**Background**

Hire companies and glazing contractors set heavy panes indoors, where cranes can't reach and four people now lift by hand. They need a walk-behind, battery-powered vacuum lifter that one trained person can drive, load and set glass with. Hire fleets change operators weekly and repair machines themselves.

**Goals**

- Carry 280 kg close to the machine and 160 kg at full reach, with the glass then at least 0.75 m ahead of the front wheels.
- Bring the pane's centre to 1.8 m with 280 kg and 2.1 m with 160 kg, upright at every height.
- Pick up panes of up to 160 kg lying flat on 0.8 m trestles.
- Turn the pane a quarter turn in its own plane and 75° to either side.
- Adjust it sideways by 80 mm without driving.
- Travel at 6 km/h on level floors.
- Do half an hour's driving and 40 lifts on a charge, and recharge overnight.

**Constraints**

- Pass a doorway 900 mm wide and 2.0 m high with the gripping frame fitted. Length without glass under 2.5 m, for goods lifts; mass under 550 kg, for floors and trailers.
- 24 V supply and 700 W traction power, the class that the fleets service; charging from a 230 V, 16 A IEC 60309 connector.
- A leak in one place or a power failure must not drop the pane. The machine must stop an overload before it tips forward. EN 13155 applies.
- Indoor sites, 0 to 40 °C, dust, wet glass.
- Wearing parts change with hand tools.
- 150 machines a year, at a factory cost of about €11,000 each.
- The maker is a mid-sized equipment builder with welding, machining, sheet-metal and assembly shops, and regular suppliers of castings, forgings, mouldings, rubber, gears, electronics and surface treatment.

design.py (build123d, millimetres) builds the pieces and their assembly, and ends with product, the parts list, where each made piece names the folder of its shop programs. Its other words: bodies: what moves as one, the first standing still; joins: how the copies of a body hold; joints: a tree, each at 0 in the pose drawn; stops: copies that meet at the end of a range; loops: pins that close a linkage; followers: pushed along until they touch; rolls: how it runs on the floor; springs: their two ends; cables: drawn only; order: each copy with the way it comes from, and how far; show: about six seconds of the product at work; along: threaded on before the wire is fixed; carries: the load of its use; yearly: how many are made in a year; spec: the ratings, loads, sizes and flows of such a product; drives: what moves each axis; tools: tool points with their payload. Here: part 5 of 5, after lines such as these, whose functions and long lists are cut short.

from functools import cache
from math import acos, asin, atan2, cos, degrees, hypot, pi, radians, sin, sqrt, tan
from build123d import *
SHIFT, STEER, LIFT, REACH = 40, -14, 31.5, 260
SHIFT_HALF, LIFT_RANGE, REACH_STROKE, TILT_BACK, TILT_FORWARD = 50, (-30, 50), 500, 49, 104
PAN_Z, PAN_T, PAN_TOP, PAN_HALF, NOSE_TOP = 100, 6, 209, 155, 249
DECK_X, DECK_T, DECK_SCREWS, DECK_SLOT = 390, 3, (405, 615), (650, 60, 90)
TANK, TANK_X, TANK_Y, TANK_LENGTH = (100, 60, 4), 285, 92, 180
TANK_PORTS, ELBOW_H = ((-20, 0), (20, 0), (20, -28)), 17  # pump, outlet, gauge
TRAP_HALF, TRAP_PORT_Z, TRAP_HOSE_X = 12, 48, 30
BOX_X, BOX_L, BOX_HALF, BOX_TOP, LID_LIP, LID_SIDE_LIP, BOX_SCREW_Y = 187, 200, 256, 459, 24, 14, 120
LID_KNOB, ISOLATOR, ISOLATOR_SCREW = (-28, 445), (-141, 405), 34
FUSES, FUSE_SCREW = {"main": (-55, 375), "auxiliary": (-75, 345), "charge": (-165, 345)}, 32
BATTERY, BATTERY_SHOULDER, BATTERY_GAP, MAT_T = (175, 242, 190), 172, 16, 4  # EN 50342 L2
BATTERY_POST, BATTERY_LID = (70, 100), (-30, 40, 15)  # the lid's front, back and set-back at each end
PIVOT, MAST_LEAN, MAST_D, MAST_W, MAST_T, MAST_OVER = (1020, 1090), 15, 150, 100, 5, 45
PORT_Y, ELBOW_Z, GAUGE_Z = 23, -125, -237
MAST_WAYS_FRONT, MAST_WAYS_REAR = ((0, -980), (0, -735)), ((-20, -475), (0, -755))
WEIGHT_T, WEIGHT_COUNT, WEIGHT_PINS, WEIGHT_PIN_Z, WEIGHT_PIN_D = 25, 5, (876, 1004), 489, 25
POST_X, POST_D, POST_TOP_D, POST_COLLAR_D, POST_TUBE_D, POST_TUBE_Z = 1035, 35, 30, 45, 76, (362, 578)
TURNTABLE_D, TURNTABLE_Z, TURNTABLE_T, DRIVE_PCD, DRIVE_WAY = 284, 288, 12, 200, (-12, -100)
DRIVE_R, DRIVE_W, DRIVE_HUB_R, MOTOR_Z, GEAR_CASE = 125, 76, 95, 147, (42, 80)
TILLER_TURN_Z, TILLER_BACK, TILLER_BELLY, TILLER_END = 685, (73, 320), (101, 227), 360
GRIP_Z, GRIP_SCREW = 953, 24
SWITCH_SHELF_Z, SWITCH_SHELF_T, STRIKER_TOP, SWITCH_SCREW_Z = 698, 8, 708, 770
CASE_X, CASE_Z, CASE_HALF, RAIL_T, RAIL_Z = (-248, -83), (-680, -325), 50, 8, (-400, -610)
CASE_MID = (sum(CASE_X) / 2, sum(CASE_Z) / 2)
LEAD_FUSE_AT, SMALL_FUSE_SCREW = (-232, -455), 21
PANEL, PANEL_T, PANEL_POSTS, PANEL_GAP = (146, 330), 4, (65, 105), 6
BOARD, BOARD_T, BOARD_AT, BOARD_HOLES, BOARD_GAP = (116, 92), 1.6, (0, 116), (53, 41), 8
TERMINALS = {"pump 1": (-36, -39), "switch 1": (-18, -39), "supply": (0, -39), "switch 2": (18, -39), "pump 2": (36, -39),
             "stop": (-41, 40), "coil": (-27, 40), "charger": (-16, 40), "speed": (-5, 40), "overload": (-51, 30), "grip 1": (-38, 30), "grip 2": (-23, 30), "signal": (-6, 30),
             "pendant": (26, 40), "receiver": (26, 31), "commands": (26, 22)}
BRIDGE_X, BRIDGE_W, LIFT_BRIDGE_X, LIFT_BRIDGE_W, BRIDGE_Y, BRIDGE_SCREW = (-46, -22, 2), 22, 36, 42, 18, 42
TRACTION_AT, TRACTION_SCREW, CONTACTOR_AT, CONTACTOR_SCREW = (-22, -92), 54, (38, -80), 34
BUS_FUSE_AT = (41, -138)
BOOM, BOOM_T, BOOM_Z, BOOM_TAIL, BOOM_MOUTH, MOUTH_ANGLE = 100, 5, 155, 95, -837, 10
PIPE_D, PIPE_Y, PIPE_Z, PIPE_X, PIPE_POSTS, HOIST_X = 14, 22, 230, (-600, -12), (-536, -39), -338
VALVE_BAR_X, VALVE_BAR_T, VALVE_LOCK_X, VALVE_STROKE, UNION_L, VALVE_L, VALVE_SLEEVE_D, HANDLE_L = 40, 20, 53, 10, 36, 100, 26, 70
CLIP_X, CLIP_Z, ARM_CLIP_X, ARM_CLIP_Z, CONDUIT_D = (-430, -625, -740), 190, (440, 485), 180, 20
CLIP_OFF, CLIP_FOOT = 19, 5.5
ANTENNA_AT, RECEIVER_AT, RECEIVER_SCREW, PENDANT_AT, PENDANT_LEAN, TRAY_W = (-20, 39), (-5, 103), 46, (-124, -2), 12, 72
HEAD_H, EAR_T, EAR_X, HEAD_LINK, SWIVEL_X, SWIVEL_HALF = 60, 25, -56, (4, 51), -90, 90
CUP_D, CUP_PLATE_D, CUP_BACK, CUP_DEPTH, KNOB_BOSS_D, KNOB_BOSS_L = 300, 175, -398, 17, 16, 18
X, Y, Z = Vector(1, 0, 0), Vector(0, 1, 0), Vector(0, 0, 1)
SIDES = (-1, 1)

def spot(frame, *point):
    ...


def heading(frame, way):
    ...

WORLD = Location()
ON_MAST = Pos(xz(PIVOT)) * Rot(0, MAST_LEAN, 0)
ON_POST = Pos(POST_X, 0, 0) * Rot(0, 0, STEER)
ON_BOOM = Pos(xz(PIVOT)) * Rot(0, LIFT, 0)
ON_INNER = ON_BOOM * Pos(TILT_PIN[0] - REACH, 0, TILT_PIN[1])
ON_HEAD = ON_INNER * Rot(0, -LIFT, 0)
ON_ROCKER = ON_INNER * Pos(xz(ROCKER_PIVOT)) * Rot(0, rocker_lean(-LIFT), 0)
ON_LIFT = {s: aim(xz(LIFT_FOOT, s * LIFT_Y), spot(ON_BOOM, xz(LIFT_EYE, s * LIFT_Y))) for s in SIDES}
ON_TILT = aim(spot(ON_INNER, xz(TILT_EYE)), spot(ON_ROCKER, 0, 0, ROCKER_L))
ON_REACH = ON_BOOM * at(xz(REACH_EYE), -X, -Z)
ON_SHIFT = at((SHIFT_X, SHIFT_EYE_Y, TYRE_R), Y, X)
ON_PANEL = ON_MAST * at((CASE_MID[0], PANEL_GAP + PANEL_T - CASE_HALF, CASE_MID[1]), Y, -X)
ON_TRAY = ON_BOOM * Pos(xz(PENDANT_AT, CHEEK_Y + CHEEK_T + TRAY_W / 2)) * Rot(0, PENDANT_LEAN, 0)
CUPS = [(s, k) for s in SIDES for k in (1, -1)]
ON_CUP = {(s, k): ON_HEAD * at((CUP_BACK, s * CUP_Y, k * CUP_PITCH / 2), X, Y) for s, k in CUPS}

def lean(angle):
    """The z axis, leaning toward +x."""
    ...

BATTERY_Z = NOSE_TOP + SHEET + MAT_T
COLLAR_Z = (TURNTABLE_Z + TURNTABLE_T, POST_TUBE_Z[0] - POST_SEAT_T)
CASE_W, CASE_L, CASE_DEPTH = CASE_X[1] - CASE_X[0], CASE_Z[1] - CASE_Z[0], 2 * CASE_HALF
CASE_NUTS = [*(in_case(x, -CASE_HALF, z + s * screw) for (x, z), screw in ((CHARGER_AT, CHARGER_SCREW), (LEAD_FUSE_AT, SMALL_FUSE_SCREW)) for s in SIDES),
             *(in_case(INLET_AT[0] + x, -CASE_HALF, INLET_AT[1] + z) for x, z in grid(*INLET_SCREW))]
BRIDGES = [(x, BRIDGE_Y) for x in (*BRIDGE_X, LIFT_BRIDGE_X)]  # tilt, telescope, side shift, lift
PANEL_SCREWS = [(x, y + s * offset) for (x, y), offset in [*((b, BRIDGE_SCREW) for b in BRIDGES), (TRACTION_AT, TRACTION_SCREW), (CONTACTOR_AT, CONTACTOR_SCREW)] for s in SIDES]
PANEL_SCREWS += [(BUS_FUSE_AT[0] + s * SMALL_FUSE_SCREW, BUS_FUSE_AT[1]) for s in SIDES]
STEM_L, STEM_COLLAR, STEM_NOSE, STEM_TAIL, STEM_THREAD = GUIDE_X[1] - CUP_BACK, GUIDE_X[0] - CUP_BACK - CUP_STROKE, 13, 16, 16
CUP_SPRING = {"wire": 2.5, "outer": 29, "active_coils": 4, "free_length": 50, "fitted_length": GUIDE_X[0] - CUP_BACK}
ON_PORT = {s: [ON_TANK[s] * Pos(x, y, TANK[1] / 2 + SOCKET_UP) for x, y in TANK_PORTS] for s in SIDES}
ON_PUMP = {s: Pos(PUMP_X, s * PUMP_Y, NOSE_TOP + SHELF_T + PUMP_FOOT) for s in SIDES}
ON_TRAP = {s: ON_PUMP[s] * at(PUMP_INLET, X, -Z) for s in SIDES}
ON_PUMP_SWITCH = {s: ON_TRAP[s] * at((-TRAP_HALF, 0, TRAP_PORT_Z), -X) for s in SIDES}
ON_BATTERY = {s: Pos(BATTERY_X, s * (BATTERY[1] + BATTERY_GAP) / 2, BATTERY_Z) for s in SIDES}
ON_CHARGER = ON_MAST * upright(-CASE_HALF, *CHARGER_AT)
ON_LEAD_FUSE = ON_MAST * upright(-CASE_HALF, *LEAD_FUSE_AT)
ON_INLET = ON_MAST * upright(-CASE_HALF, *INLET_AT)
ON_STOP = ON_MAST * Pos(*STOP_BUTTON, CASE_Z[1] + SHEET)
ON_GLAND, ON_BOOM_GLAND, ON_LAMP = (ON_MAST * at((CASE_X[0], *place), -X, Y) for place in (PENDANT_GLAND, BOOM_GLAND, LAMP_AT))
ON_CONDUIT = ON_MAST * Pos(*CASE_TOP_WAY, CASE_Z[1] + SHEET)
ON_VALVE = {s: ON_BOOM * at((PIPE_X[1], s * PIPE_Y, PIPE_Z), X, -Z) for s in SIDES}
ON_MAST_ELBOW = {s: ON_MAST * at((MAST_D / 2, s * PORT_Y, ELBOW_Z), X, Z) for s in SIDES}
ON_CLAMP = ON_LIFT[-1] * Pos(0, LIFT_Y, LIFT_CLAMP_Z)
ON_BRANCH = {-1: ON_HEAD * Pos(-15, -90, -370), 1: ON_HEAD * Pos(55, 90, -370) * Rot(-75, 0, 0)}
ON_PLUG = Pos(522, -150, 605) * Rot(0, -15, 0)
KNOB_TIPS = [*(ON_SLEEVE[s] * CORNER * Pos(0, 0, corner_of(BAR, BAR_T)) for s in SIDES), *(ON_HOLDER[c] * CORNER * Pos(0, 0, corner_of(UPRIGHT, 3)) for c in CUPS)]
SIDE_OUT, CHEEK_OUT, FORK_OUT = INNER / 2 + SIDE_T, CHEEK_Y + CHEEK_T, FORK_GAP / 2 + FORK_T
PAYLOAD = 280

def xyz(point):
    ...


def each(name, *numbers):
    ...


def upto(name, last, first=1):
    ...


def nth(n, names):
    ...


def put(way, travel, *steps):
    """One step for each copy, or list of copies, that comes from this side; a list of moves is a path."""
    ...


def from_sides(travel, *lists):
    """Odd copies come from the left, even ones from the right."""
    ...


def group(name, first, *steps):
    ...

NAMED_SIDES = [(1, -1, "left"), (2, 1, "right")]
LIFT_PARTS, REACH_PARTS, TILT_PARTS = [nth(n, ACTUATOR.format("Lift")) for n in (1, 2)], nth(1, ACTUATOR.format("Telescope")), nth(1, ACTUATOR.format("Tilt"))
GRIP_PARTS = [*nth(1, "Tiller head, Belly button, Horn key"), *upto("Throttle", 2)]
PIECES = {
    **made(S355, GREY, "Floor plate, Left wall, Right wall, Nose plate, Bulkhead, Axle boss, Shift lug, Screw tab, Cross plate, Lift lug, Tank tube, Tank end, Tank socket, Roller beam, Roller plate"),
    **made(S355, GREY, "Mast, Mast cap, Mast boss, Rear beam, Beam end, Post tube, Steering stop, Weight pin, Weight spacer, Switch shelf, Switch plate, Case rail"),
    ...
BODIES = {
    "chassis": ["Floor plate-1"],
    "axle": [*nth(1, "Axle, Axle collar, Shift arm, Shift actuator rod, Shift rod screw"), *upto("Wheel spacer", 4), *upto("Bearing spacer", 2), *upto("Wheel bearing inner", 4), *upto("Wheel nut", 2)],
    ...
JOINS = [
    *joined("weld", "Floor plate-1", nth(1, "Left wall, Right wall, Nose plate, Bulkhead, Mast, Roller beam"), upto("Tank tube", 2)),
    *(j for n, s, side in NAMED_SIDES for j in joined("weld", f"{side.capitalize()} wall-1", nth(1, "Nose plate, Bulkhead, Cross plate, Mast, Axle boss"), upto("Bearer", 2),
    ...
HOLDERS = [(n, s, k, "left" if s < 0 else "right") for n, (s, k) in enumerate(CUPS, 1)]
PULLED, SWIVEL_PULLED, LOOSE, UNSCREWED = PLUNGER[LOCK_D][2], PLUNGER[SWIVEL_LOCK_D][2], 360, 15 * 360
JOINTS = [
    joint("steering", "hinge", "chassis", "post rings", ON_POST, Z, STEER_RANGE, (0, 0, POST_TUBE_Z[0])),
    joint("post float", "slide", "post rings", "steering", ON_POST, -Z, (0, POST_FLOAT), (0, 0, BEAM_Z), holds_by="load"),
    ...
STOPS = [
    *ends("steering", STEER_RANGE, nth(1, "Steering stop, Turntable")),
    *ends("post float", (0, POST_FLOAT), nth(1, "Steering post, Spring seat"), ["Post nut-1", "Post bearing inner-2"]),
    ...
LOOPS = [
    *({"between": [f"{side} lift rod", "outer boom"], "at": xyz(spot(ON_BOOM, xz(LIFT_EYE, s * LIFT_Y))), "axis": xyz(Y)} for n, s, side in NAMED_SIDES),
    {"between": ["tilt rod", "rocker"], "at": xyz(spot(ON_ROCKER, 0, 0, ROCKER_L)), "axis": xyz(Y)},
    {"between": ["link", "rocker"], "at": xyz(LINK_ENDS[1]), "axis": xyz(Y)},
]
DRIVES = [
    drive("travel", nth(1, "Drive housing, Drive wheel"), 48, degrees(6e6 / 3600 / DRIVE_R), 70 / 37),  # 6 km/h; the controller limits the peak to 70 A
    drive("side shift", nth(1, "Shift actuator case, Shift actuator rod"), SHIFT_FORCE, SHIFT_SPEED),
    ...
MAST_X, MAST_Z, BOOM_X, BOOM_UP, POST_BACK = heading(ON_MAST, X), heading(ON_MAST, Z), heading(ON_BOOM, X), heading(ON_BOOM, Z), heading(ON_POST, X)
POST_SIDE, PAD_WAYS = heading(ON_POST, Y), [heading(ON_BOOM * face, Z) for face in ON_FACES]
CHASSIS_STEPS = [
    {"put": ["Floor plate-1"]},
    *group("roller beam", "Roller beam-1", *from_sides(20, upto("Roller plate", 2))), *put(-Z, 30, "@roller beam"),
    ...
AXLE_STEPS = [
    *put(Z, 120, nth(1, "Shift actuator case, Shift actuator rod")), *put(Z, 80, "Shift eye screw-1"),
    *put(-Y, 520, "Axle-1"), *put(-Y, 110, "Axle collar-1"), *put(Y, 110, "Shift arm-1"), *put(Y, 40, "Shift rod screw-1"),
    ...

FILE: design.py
STEERING_STEPS = [
    *put(-Z, 30, nth(1, "Post bearing inner, Post bearing outer")), *put(Z, 30, nth(2, "Post bearing inner, Post bearing outer")),
    *group("drive", "Turntable-1", *put(Z, 30, "Steering post-1"), *put(-Z, 30, nth(1, "Drive housing, Drive wheel")), *put(Z, 40, upto("Drive screw", 4)),
           *group("guard", "Guard strut-1", *put(POST_BACK, 20, "Foot guard-1")), *put(POST_BACK, 280, "@guard"), *put(POST_BACK, 30, upto("Strut screw", 2)),
           *put(Z, 380, "Post spring-1", "Spring seat-1")),
    *put(-Z, 340, "@drive"), *put([Z * 70, X * 200], 0, *upto("Post nut", 2)),
    *group("tiller", "Tiller block-1", *put(-POST_SIDE, 20, "Tiller cheek-1"), *put(POST_SIDE, 20, "Tiller cheek-2"), *put(POST_BACK, 20, "Tiller end-1", GRIP_PARTS), *put(-POST_BACK, 30, upto("Tiller head screw", 2))),
    *put([Z * 49, POST_BACK * 200], 0, "@tiller"), *put(-POST_SIDE, 80, "Tiller bolt-1"), *put(POST_SIDE, 20, "Tiller nut-1"),
    *group("striker", "Striker-1", *put(-Z, 25, "Striker nut-1")), *put([Z * 77, -Y * 100], 0, "@striker"), *put(-Y, 80, nth(1, "Overload switch, Switch plunger"), upto("Switch screw", 2)),
    *put(MAST_X, 30, upto("Mast elbow", 2), upto("Gauge", 2)), *put(-MAST_X, 20, upto("Mast plug", 2)),
    *from_sides(210, upto("Weight spacer", 4)),
    *put(-Y, 160, *upto("Counterweight", WEIGHT_COUNT)), *put(Y, 160, *upto("Counterweight", 2 * WEIGHT_COUNT, WEIGHT_COUNT + 1)),
    *from_sides(40, upto("Weight washer", 4), upto("Weight screw", 4)),
]

ELECTRIC_STEPS = [
    *group("control box", "Control box-1", *put(MAST_Z, 20, "Canopy-1"), *put(Y, 20, upto("Screw tab", 14, 9), upto("Case nut", len(CASE_NUTS))),
           *put(-Y, 20, upto("Panel standoff", 4)), *put(-MAST_Z, 20, "Slot grommet-1")),
    *put(-MAST_X, 100, "@control box"), *put(-MAST_X, 190, upto("Case washer", 4), upto("Case screw", 4)), *put(-MAST_X, 20, upto("Access plug", 4)),
    *group("panel", "Panel-1", *put(-Y, 20, upto("Board standoff", 4)), *put(Y, 20, "Relay board-1", upto("Board screw", 4), upto("Actuator controller", len(BRIDGE_X)),
                                                                              nth(1, "Lift controller, Traction controller, Contactor, Actuator fuse"), upto("Unit screw", len(PANEL_SCREWS)))),
    *put(Y, 110, "@panel", upto("Panel screw", 4)),
    *put(MAST_Z, 60, "Conduit gland-1"), *put([-MAST_Z * 7, Y * 30, -MAST_Z * 18, Y * 70], 0, "Large gland nut-1"),
    *put(MAST_Z, 60, nth(1, "Stop switch, Stop button")), *put([-MAST_Z * 44, Y * 60], 0, "Stop switch nut-1"),
    *put(-MAST_X, 30, "Boom gland-1"), *put([MAST_X * 10, Y * 30, MAST_X * 16, Y * 70], 0, "Large gland nut-2"),
    *put(-MAST_X, 30, "Signal lamp-1"), *put([MAST_X * 23, Y * 80], 0, "Lamp nut-1"),
    *put(-MAST_X, 20, "Gland-1"), *put([MAST_X * 40, Y * 60], 0, "Gland nut-1"),
    *put(-Y, 120, nth(1, "Charger, Charger fuse, Mains coupler"), upto("Charger screw", 4), upto("Coupler screw", 4)),
    *group("lift actuators", LIFT_PARTS[0], *put(Y, 60, LIFT_PARTS[1]), *put(heading(ON_CLAMP, X), 40, "Rear clamp-1"), *put(heading(ON_CLAMP, -X), 40, "Front clamp-1", upto("Clamp screw", 4))),
    *put(heading(ON_LIFT[1], Z), 60, "@lift actuators"), *from_sides(70, upto("Lift foot bolt", 2)),
    *(step for n, s, side in NAMED_SIDES for step in put(-s * Y, 22, *nth(n, "Lift foot washer, Lift foot nut"))),
    *group("case lid", "Case lid-1", *put(-Y, 20, "Lid gasket-1")), *put(Y, 20, "@case lid", upto("Lid screw", 6)),
]

BOOM_STEPS = [
    *group("inner boom", "Inner boom-1",
           *(step for n, s, side in NAMED_SIDES for step in group(f"{side} side", f"{side.capitalize()} side plate-1", *put(-s * Y, 20, each("Side boss", n, n + 2))) + put(s * Y, 60, f"@{side} side")),
           *(step for n, way in enumerate(PAD_WAYS, 1) for step in put(way, 20, upto("Pad peg", 4 * n, 4 * n - 3), each("Pad shim", 2 * n + 7, 2 * n + 8), each("Tail pad", 2 * n - 1, 2 * n))),
           *put(-Y, 20, each("Conduit clip", 4, 5), each("Clip screw", 4, 5))),
    *group("boom", "Outer boom-1", *put(BOOM_X, 20, "Boom cap-1"), *from_sides(40, upto("Packer", 2), upto("Rod boss", 2), upto("Rod gusset", 2), upto("Rod bracket", 2)),
           *(step for n, s, side in NAMED_SIDES for step in group(f"{side} cheek", f"{side.capitalize()} cheek-1", *put(-s * Y, 20, f"Cheek boss-{n}")) + put(s * Y, 60, f"@{side} cheek")),
           *put(Y, 20, "Pendant tray-1"), *put(-Y, 20, "Lock plate-1"), *put(BOOM_UP, 20, [*upto("Pipe post", 2), "Hoist eye-1"]), *put(-BOOM_X, 600, upto("Vacuum pipe", 2)),
           *put(-BOOM_X, 30, upto("Hose coupling", 2)), *put(BOOM_X, 30, *(nth(n, "Valve union, Grip switch") for n in (1, 2))),
           *group("release", "Valve bar-1", *put(BOOM_X, 140, "Valve handle-1", nth(1, "Slide valve, Valve sleeve"), nth(2, "Slide valve, Valve sleeve"), upto("Tail elbow", 2), "Ball knob-1"),
                  *put(BOOM_UP, 20, upto("Sleeve screw", 2))),
           *put(BOOM_X, 140, "@release"), *put(-Y, 30, nth(1, "Valve lock, Valve lock pin")),
           *put(-Y, 20, upto("Conduit clip", 3), upto("Clip screw", 3)), *put(BOOM_UP, 50, "Antenna-1"), *put(Y, 20, "Receiver-1", upto("Receiver screw", 2)),
           *put(-BOOM_X, 700, "@inner boom"),
           *(step for n, way in enumerate(PAD_WAYS, 1) for step in put([-BOOM_X * 100, way * 130], 0, each("Mouth pad", 2 * n - 1, 2 * n), each("Pad shim", 2 * n - 1, 2 * n))),
           *(step for n, way in enumerate(PAD_WAYS, 1) for step in put(way, 18, f"Pad plate-{n}", upto("Pad screw", 4 * n, 4 * n - 3))),
           *put(-BOOM_UP, 150, REACH_PARTS), *put(-Y, 150, ["Cheek bolt-1", "Eye bolt-1"]), *put(Y, 20, ["Cheek nut-1", "Eye nut-1"]), *put(-BOOM_UP, 80, "Saddle-1", upto("Saddle screw", 2))),
    *put(BOOM_UP, 200, "@boom"), *put(-Y, 140, "Main pin-1"), *from_sides(60, upto("Keeper", 2), upto("Main pin screw", 2), upto("Keeper screw", 2), upto("Lift rod bolt", 2)),
]

HEAD_STEPS = [
    *group("head", "Swivel block-1", *put(X, 20, upto("Head ear", 2)), *put(-X, 60, "Index plate-1"), *from_sides(30, upto("Head bush", 2)), *put(-Z, 30, "Head bush-3"), *put(Z, 30, "Head bush-4"),
           *group("link", "Link-1", *from_sides(20, upto("Link bush", 4))), *put(Z, 60, "@link"), *put(-Y, 90, "Head pin-1"), *put(Z, 20, upto("Set screw", 2)),
           *group("rocker", "Rocker web-1", *from_sides(40, upto("Rocker plate", 2), upto("Rocker hub", 2), upto("Rocker bush", 2))), *put(BOOM_X, 80, "@rocker"), *put(-Y, 60, "Link pin-1"),
           *from_sides(30, upto("Link pin washer", 2), upto("Link pin screw", 2))),
    *put(BOOM_UP, 200, "@head"), *put(-X, 100, upto("Shim", 2)), *put(-Y, 110, nth(1, "Tilt pin, Rocker pin")),
    *from_sides(40, upto("Pin washer", 2), upto("Pin screw", 2), upto("Small pin washer", 2), upto("Small pin screw", 2), upto("Stop block", 2), upto("Tilt stop screw", 2)),
    *(step for n, s, side in NAMED_SIDES for step in group(f"{side} stop screw", f"Stop block screw-{n}", *put(-BOOM_X, 25, f"Stop block nut-{n}")) + put(BOOM_X, 20, f"@{side} stop screw")),
    *put(BOOM_UP, 100, TILT_PARTS, upto("Eye washer", 2)), *put(-Y, 120, ["Eye bolt-2", "Rod pin-1"]), *put(Y, 20, "Eye nut-2"), *put(heading(ON_ROCKER, Z), 30, upto("Rod pin screw", 2)),
    *group("yoke", "Crossbar-1", *put(X, 70, "Spindle-1"), *put(X, 120, "Rotation disc-1"), *put(X, 20, upto("Rivet nut", 2)),
           *group("fork", "Fork block-1", *put(Z, 20, "Upper fork plate-1"), *put(-Z, 20, "Lower fork plate-1", "Lock tab-1"), *put(-X, 30, "Spindle bush-1"), *put(X, 30, "Spindle bush-2")),
           *put(X, 120, "@fork", "Spindle washer-1", "Spindle nut-1"), *put(X, 40, nth(1, "Rotation lock, Rotation lock pin"))),
    *put(-X, 120, "@yoke"), *put(Z, 100, "Swivel pin-1", "Pin washer-4", "Pin screw-4", nth(1, "Swivel lock, Swivel lock pin")), *put(-Z, 40, "Swivel stop-1", "Pin washer-3", "Pin screw-3"),
    *(step for n, s, side in NAMED_SIDES for step in [
        *group(f"{side} upright", f"Bar sleeve-{n}", *put(-X, 20, f"Upright-{n}"), *put(heading(KNOB_TIPS[n - 1], Z), 20, f"Knob boss-{n}"), *put(X, 20, each("Rivet nut", 2 * n + 1, 2 * n + 2))),
        *put(s * Y, 200, f"@{side} upright"),
        *put(heading(KNOB_TIPS[n - 1], Z), 40, f"Hand screw-{n}"), *put(s * Y, 30, f"Crossbar plug-{n}"), *put(X, 20, f"End stop-{n}")]),
    *(step for n, s, k, side in HOLDERS for step in [
        *group(f"holder {n}", f"Holder sleeve-{n}", *put(s * Y, 20, f"Stem guide-{n}"), *put(heading(KNOB_TIPS[n + 1], Z), 20, f"Knob boss-{n + 2}")), *put(k * Z, 230, f"@holder {n}"),
        *put(heading(KNOB_TIPS[n + 1], Z), 40, f"Hand screw-{n + 2}"), *put(k * Z, 30, f"Upright plug-{n}"), *put(X, 20, f"End stop-{n + 2}"),
        *put(-X, 160, f"Cup spring-{n}", f"Cup stem-{n}", nth(n, "Cup plate, Cup rubber")), *put(X, 30, *nth(n, "Stem washer, Stem nut, Hose nipple"))]),
    *put(-Z, 50, upto("Hose branch", 2)),
]

BATTERY_STEPS = [
    *group("battery box", "Battery tray-1", *put(-X, 20, "Box front-1"), *put(X, 20, "Box rear-1"), *put(X, 20, upto("Fuse stud", 6)),
           *put(-X, 20, "Lid nut-1", upto("Isolator nut", 2), "Main fuse-1", upto("Branch fuse", 2), upto("Fuse nut", 6)),
           *put(X, 30, nth(1, "Isolator, Isolator key"), upto("Isolator screw", 2))),
    *put(-Y, 450, "@battery box"), *put(Z, 230, upto("Tray screw", 4), "Battery mat-1", upto("Battery", 2), "Tie rod-1", "Battery clamp-1", "Tie rod nut-1"),
    *put(Z, 40, "Box lid-1"), *put(X, 20, "Lid knob-1"), *put(-Y, 100, "Mains plug-1"), *put([heading(ON_TRAY, Z) * 15, Y * 100], 0, "Pendant-1"), *put(-X, 100, "Glass pane-1"),
]


def route(d, finish, *legs, r=None):
    """A cable along corners (body, frame, corner, ...), rounded to r, or as widely as they allow."""
    corners = [(body, spot(frame, c)) for body, frame, *run in legs for c in run]
    runs = [b[1] - a[1] for a, b in zip(corners, corners[1:])]
    turns = [0, *(tan(radians(a.get_angle(b)) / 2) for a, b in zip(runs, runs[1:])), 0]
    through = [(*corners[0], runs[0])]
    for k, (body, p) in enumerate(corners[1:-1], 1):
        radius = min(r or 30 * d, *(0.98 * runs[i].length / (turns[i] + turns[i + 1] + 1e-9) for i in (k - 1, k)))
        if turns[k] > 0.01:
            through += [(body, p + way * (s * radius * turns[k] / way.length), way) for s, way in zip(SIDES, runs[k - 1:k + 1])]
    through.append((*corners[-1], runs[-1]))
    return {"d": d, "finish": finish, "through": [[body, xyz(p), xyz(way.normalized())] for body, p, way in through]}


def lead(d, *legs, finish="black rubber"):
    return route(d, finish, *legs, r=5 * d)


def fixed(*corners):
    return "chassis", WORLD, *corners


def on_mast(*corners):
    return "chassis", ON_MAST, *corners


def on_boom(*corners):
    return "outer boom", ON_BOOM, *corners


def in_box(*corners):
    return "chassis", ON_PANEL, *corners


def into_box(lane, depth, *corners):
    """Up through the slot in the control box's bottom."""
    return in_box((lane, -CASE_L / 2 - 55, depth), (lane, 25 - CASE_L / 2, depth), *corners)


def from_pan(y, z, x=DECK_SLOT[0]):
    """Along the middle of the chassis and up through the deck."""
    return fixed((x - 20, y, z), (x, y, PAN_TOP + 60))


def onto(point, high):
    """Down onto a plug or terminal on the panel."""
    return (*point[:2], high), point


def terminal(name):
    return BOARD_AT[0] + TERMINALS[name][0], BOARD_AT[1] + TERMINALS[name][1], BOARD_GAP - PANEL_T + BOARD_T


def bridge(k, s=1):
    return BRIDGES[k][0], BRIDGE_Y + s * 28, 46


def supply_pin(k, pole):
    x, y, z = bridge(k, -1)
    return x + pole * 4, y, z


def fuse_end(name, s, up):
    """Out of one end of a fuse holder, upward or downward."""
    return [(SLOT_X + 2, FUSES[name][0] + s * 16, FUSES[name][1] + up * z) for z in (11, 38)]


def to_pan(y, z, x=DECK_SLOT[0]):
    """Down through the slot in the battery tray, and on to the deck's slot."""
    return fixed((SLOT_X, y, NOSE_TOP + 45), (SLOT_X, y, z)), from_pan(y, z, x)


def up_to_boom(name, offset, y, rise):
    """From the board, out through the boom's gland and up the mast's right side."""
    return (in_box(terminal(name), (*terminal(name)[:2], 30)), ("chassis", ON_BOOM_GLAND, (*offset, -22), (*offset, 58)),
            on_mast((CASE_X[0] - 50, y - 4, rise - 330), (-110, y, rise - 270), (50 - rise, y + 4, -150)))


def coil(y):
    """The corners of a coiled hose that sags from the boom's mouth toward the yoke, in the head's axes."""
    count, corners = 4 * COIL_TURNS, []
    for k in range(count + 1):
        f, a = k / count, k * pi / 2
        corners.append((COIL_X[0] + (COIL_X[1] - COIL_X[0]) * f, y * (1 + COIL_R * sqrt(2) * sin(a) / abs(y)), COIL_Z + COIL_SAG * (1 - f / 0.8) ** 2 + COIL_R * sqrt(2) * cos(a)))
    return corners


def to_cup(n, *corners):
    s, k = CUPS[n - 1]
    tip = STEM_L + STEM_TAIL + 22
    return ("yoke", ON_HEAD, *corners), (f"cup {n}", ON_CUP[s, k], (0, 0, tip + 55), (0, 0, tip))


def coiled_hose(s, branch, *onward):
    """From a pipe's coupling through the coil and the branch to the first of its two cups."""
    turns = coil(s * COIL_Y)
    return route(10, HOSE[s], on_boom((PIPE_X[0] - 56, s * PIPE_Y, PIPE_Z), (PIPE_X[0] - 105, s * PIPE_Y, PIPE_Z), (-745, s * COIL_Y, 222), (-765, s * COIL_Y, 130)),
                 ("outer boom", ON_HEAD, *turns[1:14]), ("inner boom", ON_HEAD, *turns[14:-1]), (branch, ON_BRANCH[s], *(X * x for x in (68, 28, -28, -80))), *onward)


BRANCH_PORT = [X * 8 + lean(-50) * length for length in (20, 36, 85)]
COIL_TURNS, COIL_R, COIL_X, COIL_Z, COIL_SAG, COIL_Y, HOSE_BOW = 10, 32, (480, 170), -390, 50, 104, 165
HOSE, LIVE_RED = {-1: "#c8202c plastic", 1: "#1c3a9c plastic"}, "red rubber"
POST_Z, SLOT_X = BATTERY_Z + BATTERY[2] - 9, BOX_X + BOX_L - 13
POLE = {(s, k): spot(ON_BATTERY[s], BATTERY_POST[0], k * BATTERY_POST[1], BATTERY[2] - 9) for s in SIDES for k in SIDES}
LIVE, SWITCHED = [(CONTACTOR_AT[0], CONTACTOR_AT[1] + s * 16, 48) for s in SIDES]
BUS_STUD, FUSED = (BUS_FUSE_AT[0], BUS_FUSE_AT[1] + 6, 20), [(BUS_FUSE_AT[0] + x, BUS_FUSE_AT[1] - 6, 20) for x in (-10.5, -3.5, 3.5, 10.5)]
STUDS = [(TRACTION_AT[0] + x, TRACTION_AT[1] - 36, 44) for x in (24, 8, -8)]  # B+, B-, motor
TOP_WAY, CONDUIT_Y = spot(ON_PANEL.inverse() * ON_CONDUIT, 0, 0, 0), -BOOM / 2 - CLIP_OFF
CONDUIT_TEE = (CLIP_X[0] - 12, CONDUIT_Y, CLIP_Z)  # where the telescope's lead leaves the conduit
MAST_WAY, PLUG_TOP = MAST_WAYS_FRONT[1][1], (68, 0, 278)

# Supply rails
#   24 V, 125 A fuse: two 12 V 62 Ah batteries in series, through isolator and fuse to the contactor (16 mm2).
#   24 V charge, 8 A: from the charger to the battery posts, ahead of the isolator; a 15 A fuse at the battery, 10 A at the charger (2.5 mm2).
#   24 V switched: from the contactor to the traction controller (70 A) and the actuators' fuse box. All axes may run at once: lift 40 A (6 mm2), tilt and telescope 20 A (2.5 mm2), side shift 7.5 A.
#   24 V auxiliary, 15 A fuse behind the isolator (2.5 mm2), so the pumps run on after a stop. The relay board splits it: 5 A for each pump, 2 A for keys and contactor, 1 A for the vacuum watch.
#   9 V: a block cell on the relay board, which sounds the alarm if the power fails while a pane is held.
# Loads and inputs
#   Drive motor (37 A, 70 A peak) and its brake: traction controller, drive cable (2 x 6 and 2 x 0.75 mm2). Throttle, belly switch and horn: its signal plug, tiller cable.
#   Tilt (15 A), telescope (15 A) and side shift (4 A) actuators with their end switches: a controller and a cable each.
#   Lift actuators (2 x 15 A): both cables end at the lift controller, which keeps them in step by their Hall pulses.
#   Vacuum pumps (2 x 3 A): relays K1 and K2, switched between -75 and -80 kPa by the vacuum switches.
#   Grip switches, on the cups' side of the release valves: relay K4 allows lifting only with both circuits beyond -70 kPa (green lamp), or both empty; else the red lamp and the sounder come on.
#   Overload switch: relay K3 cuts every key but telescope in, lowering too, since that carries a raised load outward; it lights the amber lamp and holds travel to creep speed.
#   Stop chain: the pendant's and the radio's stop, the charger's inhibit contact and both channels of the emergency stop hold relay K5 and the contactor. Only a start key pulls them in again.
#   Pendant and radio receiver: relay board, and on to the controllers by the command loom.
CABLES = [
    coiled_hose(-1, "left branch", *to_cup(2, (-120, -220, -340), (-150, -420, -235))),
    coiled_hose(1, "right branch", *to_cup(1, (-80, -45, -300), (-88, -180, -130), (-120, -350, 70), (-150, -480, 190))),
    route(10, HOSE[-1], ("left branch", ON_BRANCH[-1], *BRANCH_PORT), *to_cup(3, (30, 30, -250), (35, 180, -70), (-20, 340, 90))),
    route(10, HOSE[1], ("right branch", ON_BRANCH[1], *BRANCH_PORT), *to_cup(4, (20, 330, -300), (-20, 480, -225))),
    lead(8, fixed(POLE[-1, 1] + Y * 9, POLE[1, -1] - Y * 9)),
    lead(8, fixed(POLE[-1, -1] + Y * 9, (SLOT_X, -190, POST_Z), (SLOT_X, ISOLATOR[0] - 12, ISOLATOR[1] + 3)), finish=LIVE_RED),
    lead(8, fixed((SLOT_X, ISOLATOR[0] + 12, ISOLATOR[1] + 3), *fuse_end("main", -1, 1)[::-1]), finish=LIVE_RED),
    lead(8, fixed(*fuse_end("main", 1, 1), (SLOT_X, 14, FUSES["main"][1] + 38), (SLOT_X, 10, 340)), *to_pan(-6, 155), into_box(LIVE[0], 72, (*LIVE[:2], 72), LIVE), finish=LIVE_RED),
    lead(8, fixed(POLE[1, 1] - Y * 9, (SLOT_X, 190, POST_Z), (SLOT_X, 30, POST_Z), (SLOT_X, 24, 340)), *to_pan(6, 155), into_box(STUDS[1][0], 68, *onto(STUDS[1], 68))),
    lead(8, in_box(SWITCHED, (*SWITCHED[:2], 80), *onto(STUDS[0], 80)), finish=LIVE_RED),
    lead(8, in_box(SWITCHED, (SWITCHED[0] + 14, SWITCHED[1] - 8, 80), *onto(BUS_STUD, 80)), finish=LIVE_RED),
    *(lead(d, in_box(start, (*start[:2], 62), *onto(supply_pin(k, pole), 62)), finish=colour) for k, d in enumerate((4, 4, 3, 5))
      for start, pole, colour in ((FUSED[k], 1, LIVE_RED), (STUDS[1], -1, "black rubber"))),
    lead(4, fixed((SLOT_X, ISOLATOR[0] + 11, ISOLATOR[1] - 3), (SLOT_X, -120, FUSES["auxiliary"][1] - 38), *fuse_end("auxiliary", -1, -1)[::-1]), finish=LIVE_RED),
    lead(4, fixed(*fuse_end("auxiliary", 1, -1)), *to_pan(-15, 166), into_box(14, 74, *onto(tuple(Vector(terminal("supply")) + X * 2.5), 80)), finish=LIVE_RED),
    lead(4, in_box(STUDS[1], (*STUDS[1][:2], 84), *onto(tuple(Vector(terminal("supply")) - X * 2.5), 84))),
    lead(4, in_box((CONTACTOR_AT[0] - 12, CONTACTOR_AT[1], 36), (CONTACTOR_AT[0] - 12, CONTACTOR_AT[1], 78), (-10, 110, 78), (-10, 132, 34), *onto(terminal("coil"), 34))),
    lead(5, in_box(spot(ON_PANEL.inverse() * ON_STOP, 0, 0, -42), (terminal("stop")[0], 104, 62), (terminal("stop")[0], 104, 28), *onto(terminal("stop"), 32))),
    lead(5, in_box(terminal("commands"), (*terminal("commands")[:2], 62), (LIFT_BRIDGE_X + 22, 90, 56), (LIFT_BRIDGE_X + 24, BRIDGE_Y, 38.5), (BRIDGE_X[0], BRIDGE_Y, 38.5))),
    lead(5, ("chassis", ON_LAMP, (0, 0, -24), (0, 0, -60)), in_box(*onto(terminal("signal"), 40))),
    lead(3, in_box(terminal("speed"), (*terminal("speed")[:2], 70), *onto((TRACTION_AT[0] + 16, TRACTION_AT[1] + 34, 44), 70))),
    lead(4, fixed(POLE[-1, -1] + X * 9, (SLOT_X, -226, POST_Z), (SLOT_X, -220, 400), *fuse_end("charge", -1, 1)[::-1]), finish=LIVE_RED),
    lead(4, fixed(*fuse_end("charge", 1, -1), (SLOT_X, -110, NOSE_TOP + 45)), *to_pan(-21, 166, DECK_SLOT[0] - 8), on_mast((-214, -30, -740), (LEAD_FUSE_AT[0] + 4, -58, -680)),
         ("chassis", ON_LEAD_FUSE, (0, -60, 12), (0, -15, 12)), finish=LIVE_RED),
    lead(4, ("chassis", ON_LEAD_FUSE, (0, 15, 12), (0, 112, 12)), ("chassis", ON_CHARGER, (-30, 108, 24), (-30, 86, 24)), finish=LIVE_RED),
    lead(4, fixed(POLE[1, 1] + X * 9, (SLOT_X, 226, POST_Z - 10), (SLOT_X, 40, POST_Z - 10), (SLOT_X, 32, 340)), *to_pan(16, 166, DECK_SLOT[0] - 8), on_mast((-222, -24, -740), (LEAD_FUSE_AT[0] - 6, -54, -680)),
         ("chassis", ON_LEAD_FUSE, (-12, -60, 5), (-12, 117, 10)), ("chassis", ON_CHARGER, (-24, 113, 24), (-24, 86, 24))),
    lead(3, ("chassis", ON_CHARGER, (-30, 86, 16), (-30, 102, 16)), ("chassis", ON_LEAD_FUSE, (13, 106, 4), (13, -60, 4)), on_mast((LEAD_FUSE_AT[0] + 16, -54, CASE_Z[0] - 40)),
         into_box(52, 60, (20, -20, 74), (-16, 110, 74), (-12, 130, 30), *onto(terminal("charger"), 30))),
    lead(7, ("chassis", ON_CHARGER, (20, -86, 30)), ("chassis", ON_INLET, (11, 28, 30))),
    route(7, "black rubber", ("chassis", ON_INLET, (0, -200, 33), (0, -240, 33)), fixed((640, -150, 305), (590, -150, 480), (600, -145, 640), (665, -142, 690), (650, -142, 785), (545, -142, 790), (475, -142, 700),
          (530, -150, 625), (630, -155, 635), (672, -155, 720), (610, -155, 800), (540, -155, 700)), ("mains plug", ON_PLUG, (0, 0, 35), (0, 0, 0))),
    lead(10, in_box(STUDS[2], (STUDS[2][0] - 4, -CASE_L / 2 + 10, 50)), on_mast((CASE_MID[0] + 36, 6, MAST_WAY), (0, 6, MAST_WAY), (50, 0, MAST_WAYS_REAR[1][1])), on_mast((108, 0, MAST_WAYS_REAR[1][1])),
         fixed((945, -125, 345)), ("steering", ON_POST, (40, -165, 350), (*DRIVE_WAY, 350), (*DRIVE_WAY, MOTOR_Z + 84))),
    lead(9, in_box((TRACTION_AT[0], TRACTION_AT[1] + 34, 44), (TRACTION_AT[0] - 6, -100, 66), (-30, -CASE_L / 2, 60)), on_mast((CASE_MID[0] + 30, -2, MAST_WAY - 9), (0, -4, MAST_WAY - 9), (0, -17, -475), (104, -17, -475)),
         fixed((1005, -62, 582), (1100, -64, 578)), ("steering", ON_POST, (172, -10, 590), (172, 0, 700), (190, 0, 810), (255, 0, 905), (310, 0, GRIP_Z), (TILLER_END + 20, 0, GRIP_Z))),
    lead(5, in_box(terminal("overload"), (*terminal("overload")[:2], 72), (-52, -60, 72), (-52, -CASE_L / 2, 42)), on_mast((CASE_MID[0] + 52, -8, MAST_WAY + 8), (-20, -8, MAST_WAY + 8), (-20, -26, -470), (94, -26, -470)),
         fixed((1012, -38, 700), (POST_X + 6, -36, SWITCH_SCREW_Z + 42), (POST_X + 6, 0, SWITCH_SCREW_Z + 42), (POST_X + 6, 0, SWITCH_SCREW_Z + 22))),
    lead(6, ("chassis", ON_SHIFT, (46, 0, 10), (46, 0, -22)), fixed((150, -70, 150), (140, 0, 128)), from_pan(0, 128), into_box(BRIDGES[2][0], 70, *onto(bridge(2), 70))),
    *(lead(8, ("lift actuators", ON_LIFT[s], PLUG_TOP, (68, 0, 310), (36, -s * 48, 310), (30, -s * 66, 110)), in_box((LIFT_BRIDGE_X + s * 12, -CASE_L / 2 - 150, 62 + s * 8)),
           into_box(LIFT_BRIDGE_X + s * 12, 62 + s * 8, (LIFT_BRIDGE_X + s * 12, -40, 76), *onto(tuple(Vector(bridge(3)) + X * s * 10), 76))) for s in SIDES),
    *(lead(6, ("chassis", ON_PUMP[s], (-65, -s * 29, 38), (-65, -s * 68, 38)), fixed((160, s * 14, 290), (160, s * 20, 140)), from_pan(s * 20, 140, DECK_SLOT[0] + 10),
           into_box(terminal(f"pump {n}")[0], 68, (terminal(f"pump {n}")[0], -30, 66), *onto(terminal(f"pump {n}"), 66))) for n, s, side in NAMED_SIDES),
    *(lead(5, ("chassis", ON_PUMP_SWITCH[s], (0, 0, 33), (0, 0, 58)), fixed((164, s * 30, 410), (164, s * 30, 130), (TANK_X, s * 32, 128)), from_pan(s * 32, 128, DECK_SLOT[0] + 18),
           into_box(terminal(f"switch {n}")[0], 73, *onto(terminal(f"switch {n}"), 73))) for n, s, side in NAMED_SIDES),
    route(CONDUIT_D, "black plastic", ("chassis", ON_CONDUIT, (0, 0, 8), (0, 0, 60)), on_mast((-94, -100, -165), (-92, -42, -60)),
          on_boom((-105, -42, -5), (-175, -45, 16), (-240, -52, 55), (-292, -66, 95), (-345, CONDUIT_Y, CLIP_Z), (CLIP_X[0] + 10, CONDUIT_Y, CLIP_Z), CONDUIT_TEE), r=80),
    route(CONDUIT_D, "black plastic", on_boom(CONDUIT_TEE, (CLIP_X[-1] - 12, CONDUIT_Y, CLIP_Z), (-790, -78, CLIP_Z + 4), (-850, -78, CLIP_Z), (-985, -70, 95)),
          ("inner boom", ON_INNER, (305, -70, -10), (255, -68, 110), (340, -SIDE_OUT - CLIP_OFF, ARM_CLIP_Z), (ARM_CLIP_X[1] + 9, -SIDE_OUT - CLIP_OFF, ARM_CLIP_Z)), r=80),
    *(lead(7, in_box(bridge(k), (*bridge(k)[:2], 72), (TOP_WAY.X + s * 4, 80, 72), TOP_WAY + Vector(s * 3.6, -50, 0), TOP_WAY + Vector(s * 3.6, 8, 0))) for k, s in enumerate(SIDES)),  # into the conduit
    lead(7, ("inner boom", ON_INNER, (ARM_CLIP_X[1] + 9, -SIDE_OUT - CLIP_OFF, ARM_CLIP_Z), (525, -68, ARM_CLIP_Z), (510, -58, 240)), ("tilt actuator", ON_TILT, (70, -36, 325), (68, 0, 305), PLUG_TOP)),
    lead(7, on_boom(CONDUIT_TEE, (-478, -64, CLIP_Z - 12), (-478, -56, 10)), ("outer boom", ON_REACH, (68, 0, 325), PLUG_TOP)),
    lead(7, *up_to_boom("receiver", (-2.5, 0), 62, 0), on_boom((40, 74, -40), (RECEIVER_AT[0] + 28, 74, 30), (RECEIVER_AT[0] + 28, 74, RECEIVER_AT[1] - 40))),
    *(lead(3, *up_to_boom(f"grip {n}", (3.5, s * 2.2), 62, -4 - 3 * n), on_boom((48 + 4 * n, 70, -40), (52 + 4 * n, 68, 150), (4 * n, 68, PIPE_Z - 21), (4 * n, s * 6, PIPE_Z - 21), (4 * n, s * 6, PIPE_Z - 9)))
      for n, s, side in NAMED_SIDES),
    lead(3, on_boom((ANTENNA_AT[0], ANTENNA_AT[1] + 4, BOOM_Z + BOOM / 2 + 8), (ANTENNA_AT[0], 74, BOOM_Z + BOOM / 2 + 8), (ANTENNA_AT[0], 74, RECEIVER_AT[1] + 40))),
    route(7, "grey rubber", in_box(terminal("pendant"), (*terminal("pendant")[:2], 56)), ("chassis", ON_GLAND, (0, 0, -25), (0, 0, 25), (0, 0, 56)), on_mast((-285, 30, -270), (-200, 125, -240), (-150, 135, -400), (-80, 135, -380), (-110, 130, -150)),
          ("outer boom", ON_TRAY, (-165, 10, -60), (-160, 0, 22), (-117, 0, 22))),
    *(hose for n, s, side in NAMED_SIDES for hose in [
        lead(8, ("chassis", ON_TRAP[s], (TRAP_HOSE_X, 0, TRAP_PORT_Z), (90, 0, TRAP_PORT_Z)), fixed((154, s * TANK_Y, 186)), ("chassis", ON_PORT[s][0], (-28, 0, ELBOW_H)), finish=HOSE[s]),
        *(lead(8, ("chassis", ON_PORT[s][port], (28, 0, ELBOW_H), (240, 0, ELBOW_H)), on_mast((-140, s * 7, MAST_WAYS_FRONT[0][1] + up), (inside, s * 7, MAST_WAYS_FRONT[0][1] + up), (inside, s * 32, -850),
               (inside, s * PORT_Y, z), (MAST_D / 2 - 26, s * PORT_Y, z)), finish=HOSE[s]) for port, z, up, inside in ((1, ELBOW_Z, 7, -40), (2, GAUGE_Z, -7, 14))),
        # It bows outward, long enough for the boom's lowest position
        route(10, "black rubber", ("chassis", ON_MAST_ELBOW[s], (28, 0, ELBOW_H), (70, 0, ELBOW_H + 4)), on_mast((120, s * HOSE_BOW, -25)), on_boom((135, s * HOSE_BOW, 85)),
              ("outer boom", ON_VALVE[s], (104, 0, VALVE_L + 40), (62, 0, VALVE_L + 40)))]),
]

CUP_FACE = spot(ON_HEAD, CUP_BACK - CUP_DEPTH, 0, 0)

product = {
    "name": "Walk-behind vacuum glazing robot, 280 kg",
    "yearly": 150,
    "pieces": PIECES,
    "bodies": BODIES,
    "joins": JOINS,
    "joints": JOINTS,
    "stops": STOPS,
    "loops": LOOPS,
    "drives": DRIVES,
    "tools": [{"on": "Crossbar-1", "at": xyz(CUP_FACE), "payload_kg": PAYLOAD}],  # with the telescope in; 160 kg with it out
    "rolls": {"along": xyz(-X), "wheels": [["left wheel", "Tyre-1"], ["right wheel", "Tyre-2"], ["travel", "Drive wheel-1"]], "driven_by": "travel"},
    "followers": [{"joint": "overload plunger", "between": nth(1, "Switch plunger, Striker"), "toward": 1}],
    "springs": [
        {"copy": "Post spring-1", "from": ["steering", xyz(spot(ON_POST, 0, 0, COLLAR_Z[0]))], "to": ["post rings", xyz(spot(ON_POST, 0, 0, COLLAR_Z[1]))]},
        *({"copy": f"Cup spring-{n}", "from": [f"cup {n}", xyz(ON_CUP[s, k].position)], "to": [f"holder {n}", xyz(spot(ON_CUP[s, k], 0, 0, CUP_SPRING["fitted_length"]))]} for n, s, k, side in HOLDERS)],
    "cables": CABLES,
    "order": CHASSIS_STEPS + AXLE_STEPS + STEERING_STEPS + ELECTRIC_STEPS + BOOM_STEPS + HEAD_STEPS + BATTERY_STEPS,
    "show": [
        {"move": {"steering": -STEER, "telescope": -REACH, "lift": -12, "tilt": 12}, "seconds": 1.2},
        {"move": {"travel": 360}, "seconds": 1.2},
        {"move": {"lift": 15, "tilt": -15, "telescope": 100, "rotation lock": PULLED, "swivel lock": SWIVEL_PULLED}, "seconds": 1.2},
        {"move": {"rotation": 90, "swivel": SWIVEL_HALF / 4}, "seconds": 1.2},
        {"move": {"swivel": 0, "side shift": -SHIFT - SHIFT_HALF, "telescope": REACH_STROKE - REACH}, "seconds": 1},
        {"move": {"rotation lock": 0, "swivel lock": 0}, "seconds": 0.3},
    ],
    "carries": [{"on": upto("Cup plate", 4), "newtons": round(PAYLOAD * 9.81)}],
    "spec": {"grams": 490000, "volts": 24, "watts": 700, "flows": [
        *({"of": "air", "bar": -0.8, "in": xyz(spot(ON_CUP[c], 0, 0, 2 - CUP_DEPTH)), "out": xyz(spot(ON_CUP[c], 0, 0, STEM_L + STEM_TAIL + 20)), "bore": 5} for c in CUPS),
        *({"of": "air", "bar": -0.8, "in": xyz(spot(ON_BOOM, PIPE_X[0] - 54, s * PIPE_Y, PIPE_Z)), "out": xyz(spot(ON_VALVE[s], 0, 0, VALVE_L)), "bore": 6} for s in SIDES),
        *({"of": "air", "bar": -0.8, "in": xyz(spot(ON_PORT[s][1], 26, 0, ELBOW_H)), "out": xyz(spot(ON_PORT[s][0], -26, 0, ELBOW_H)), "bore": 6} for s in SIDES)]},
}
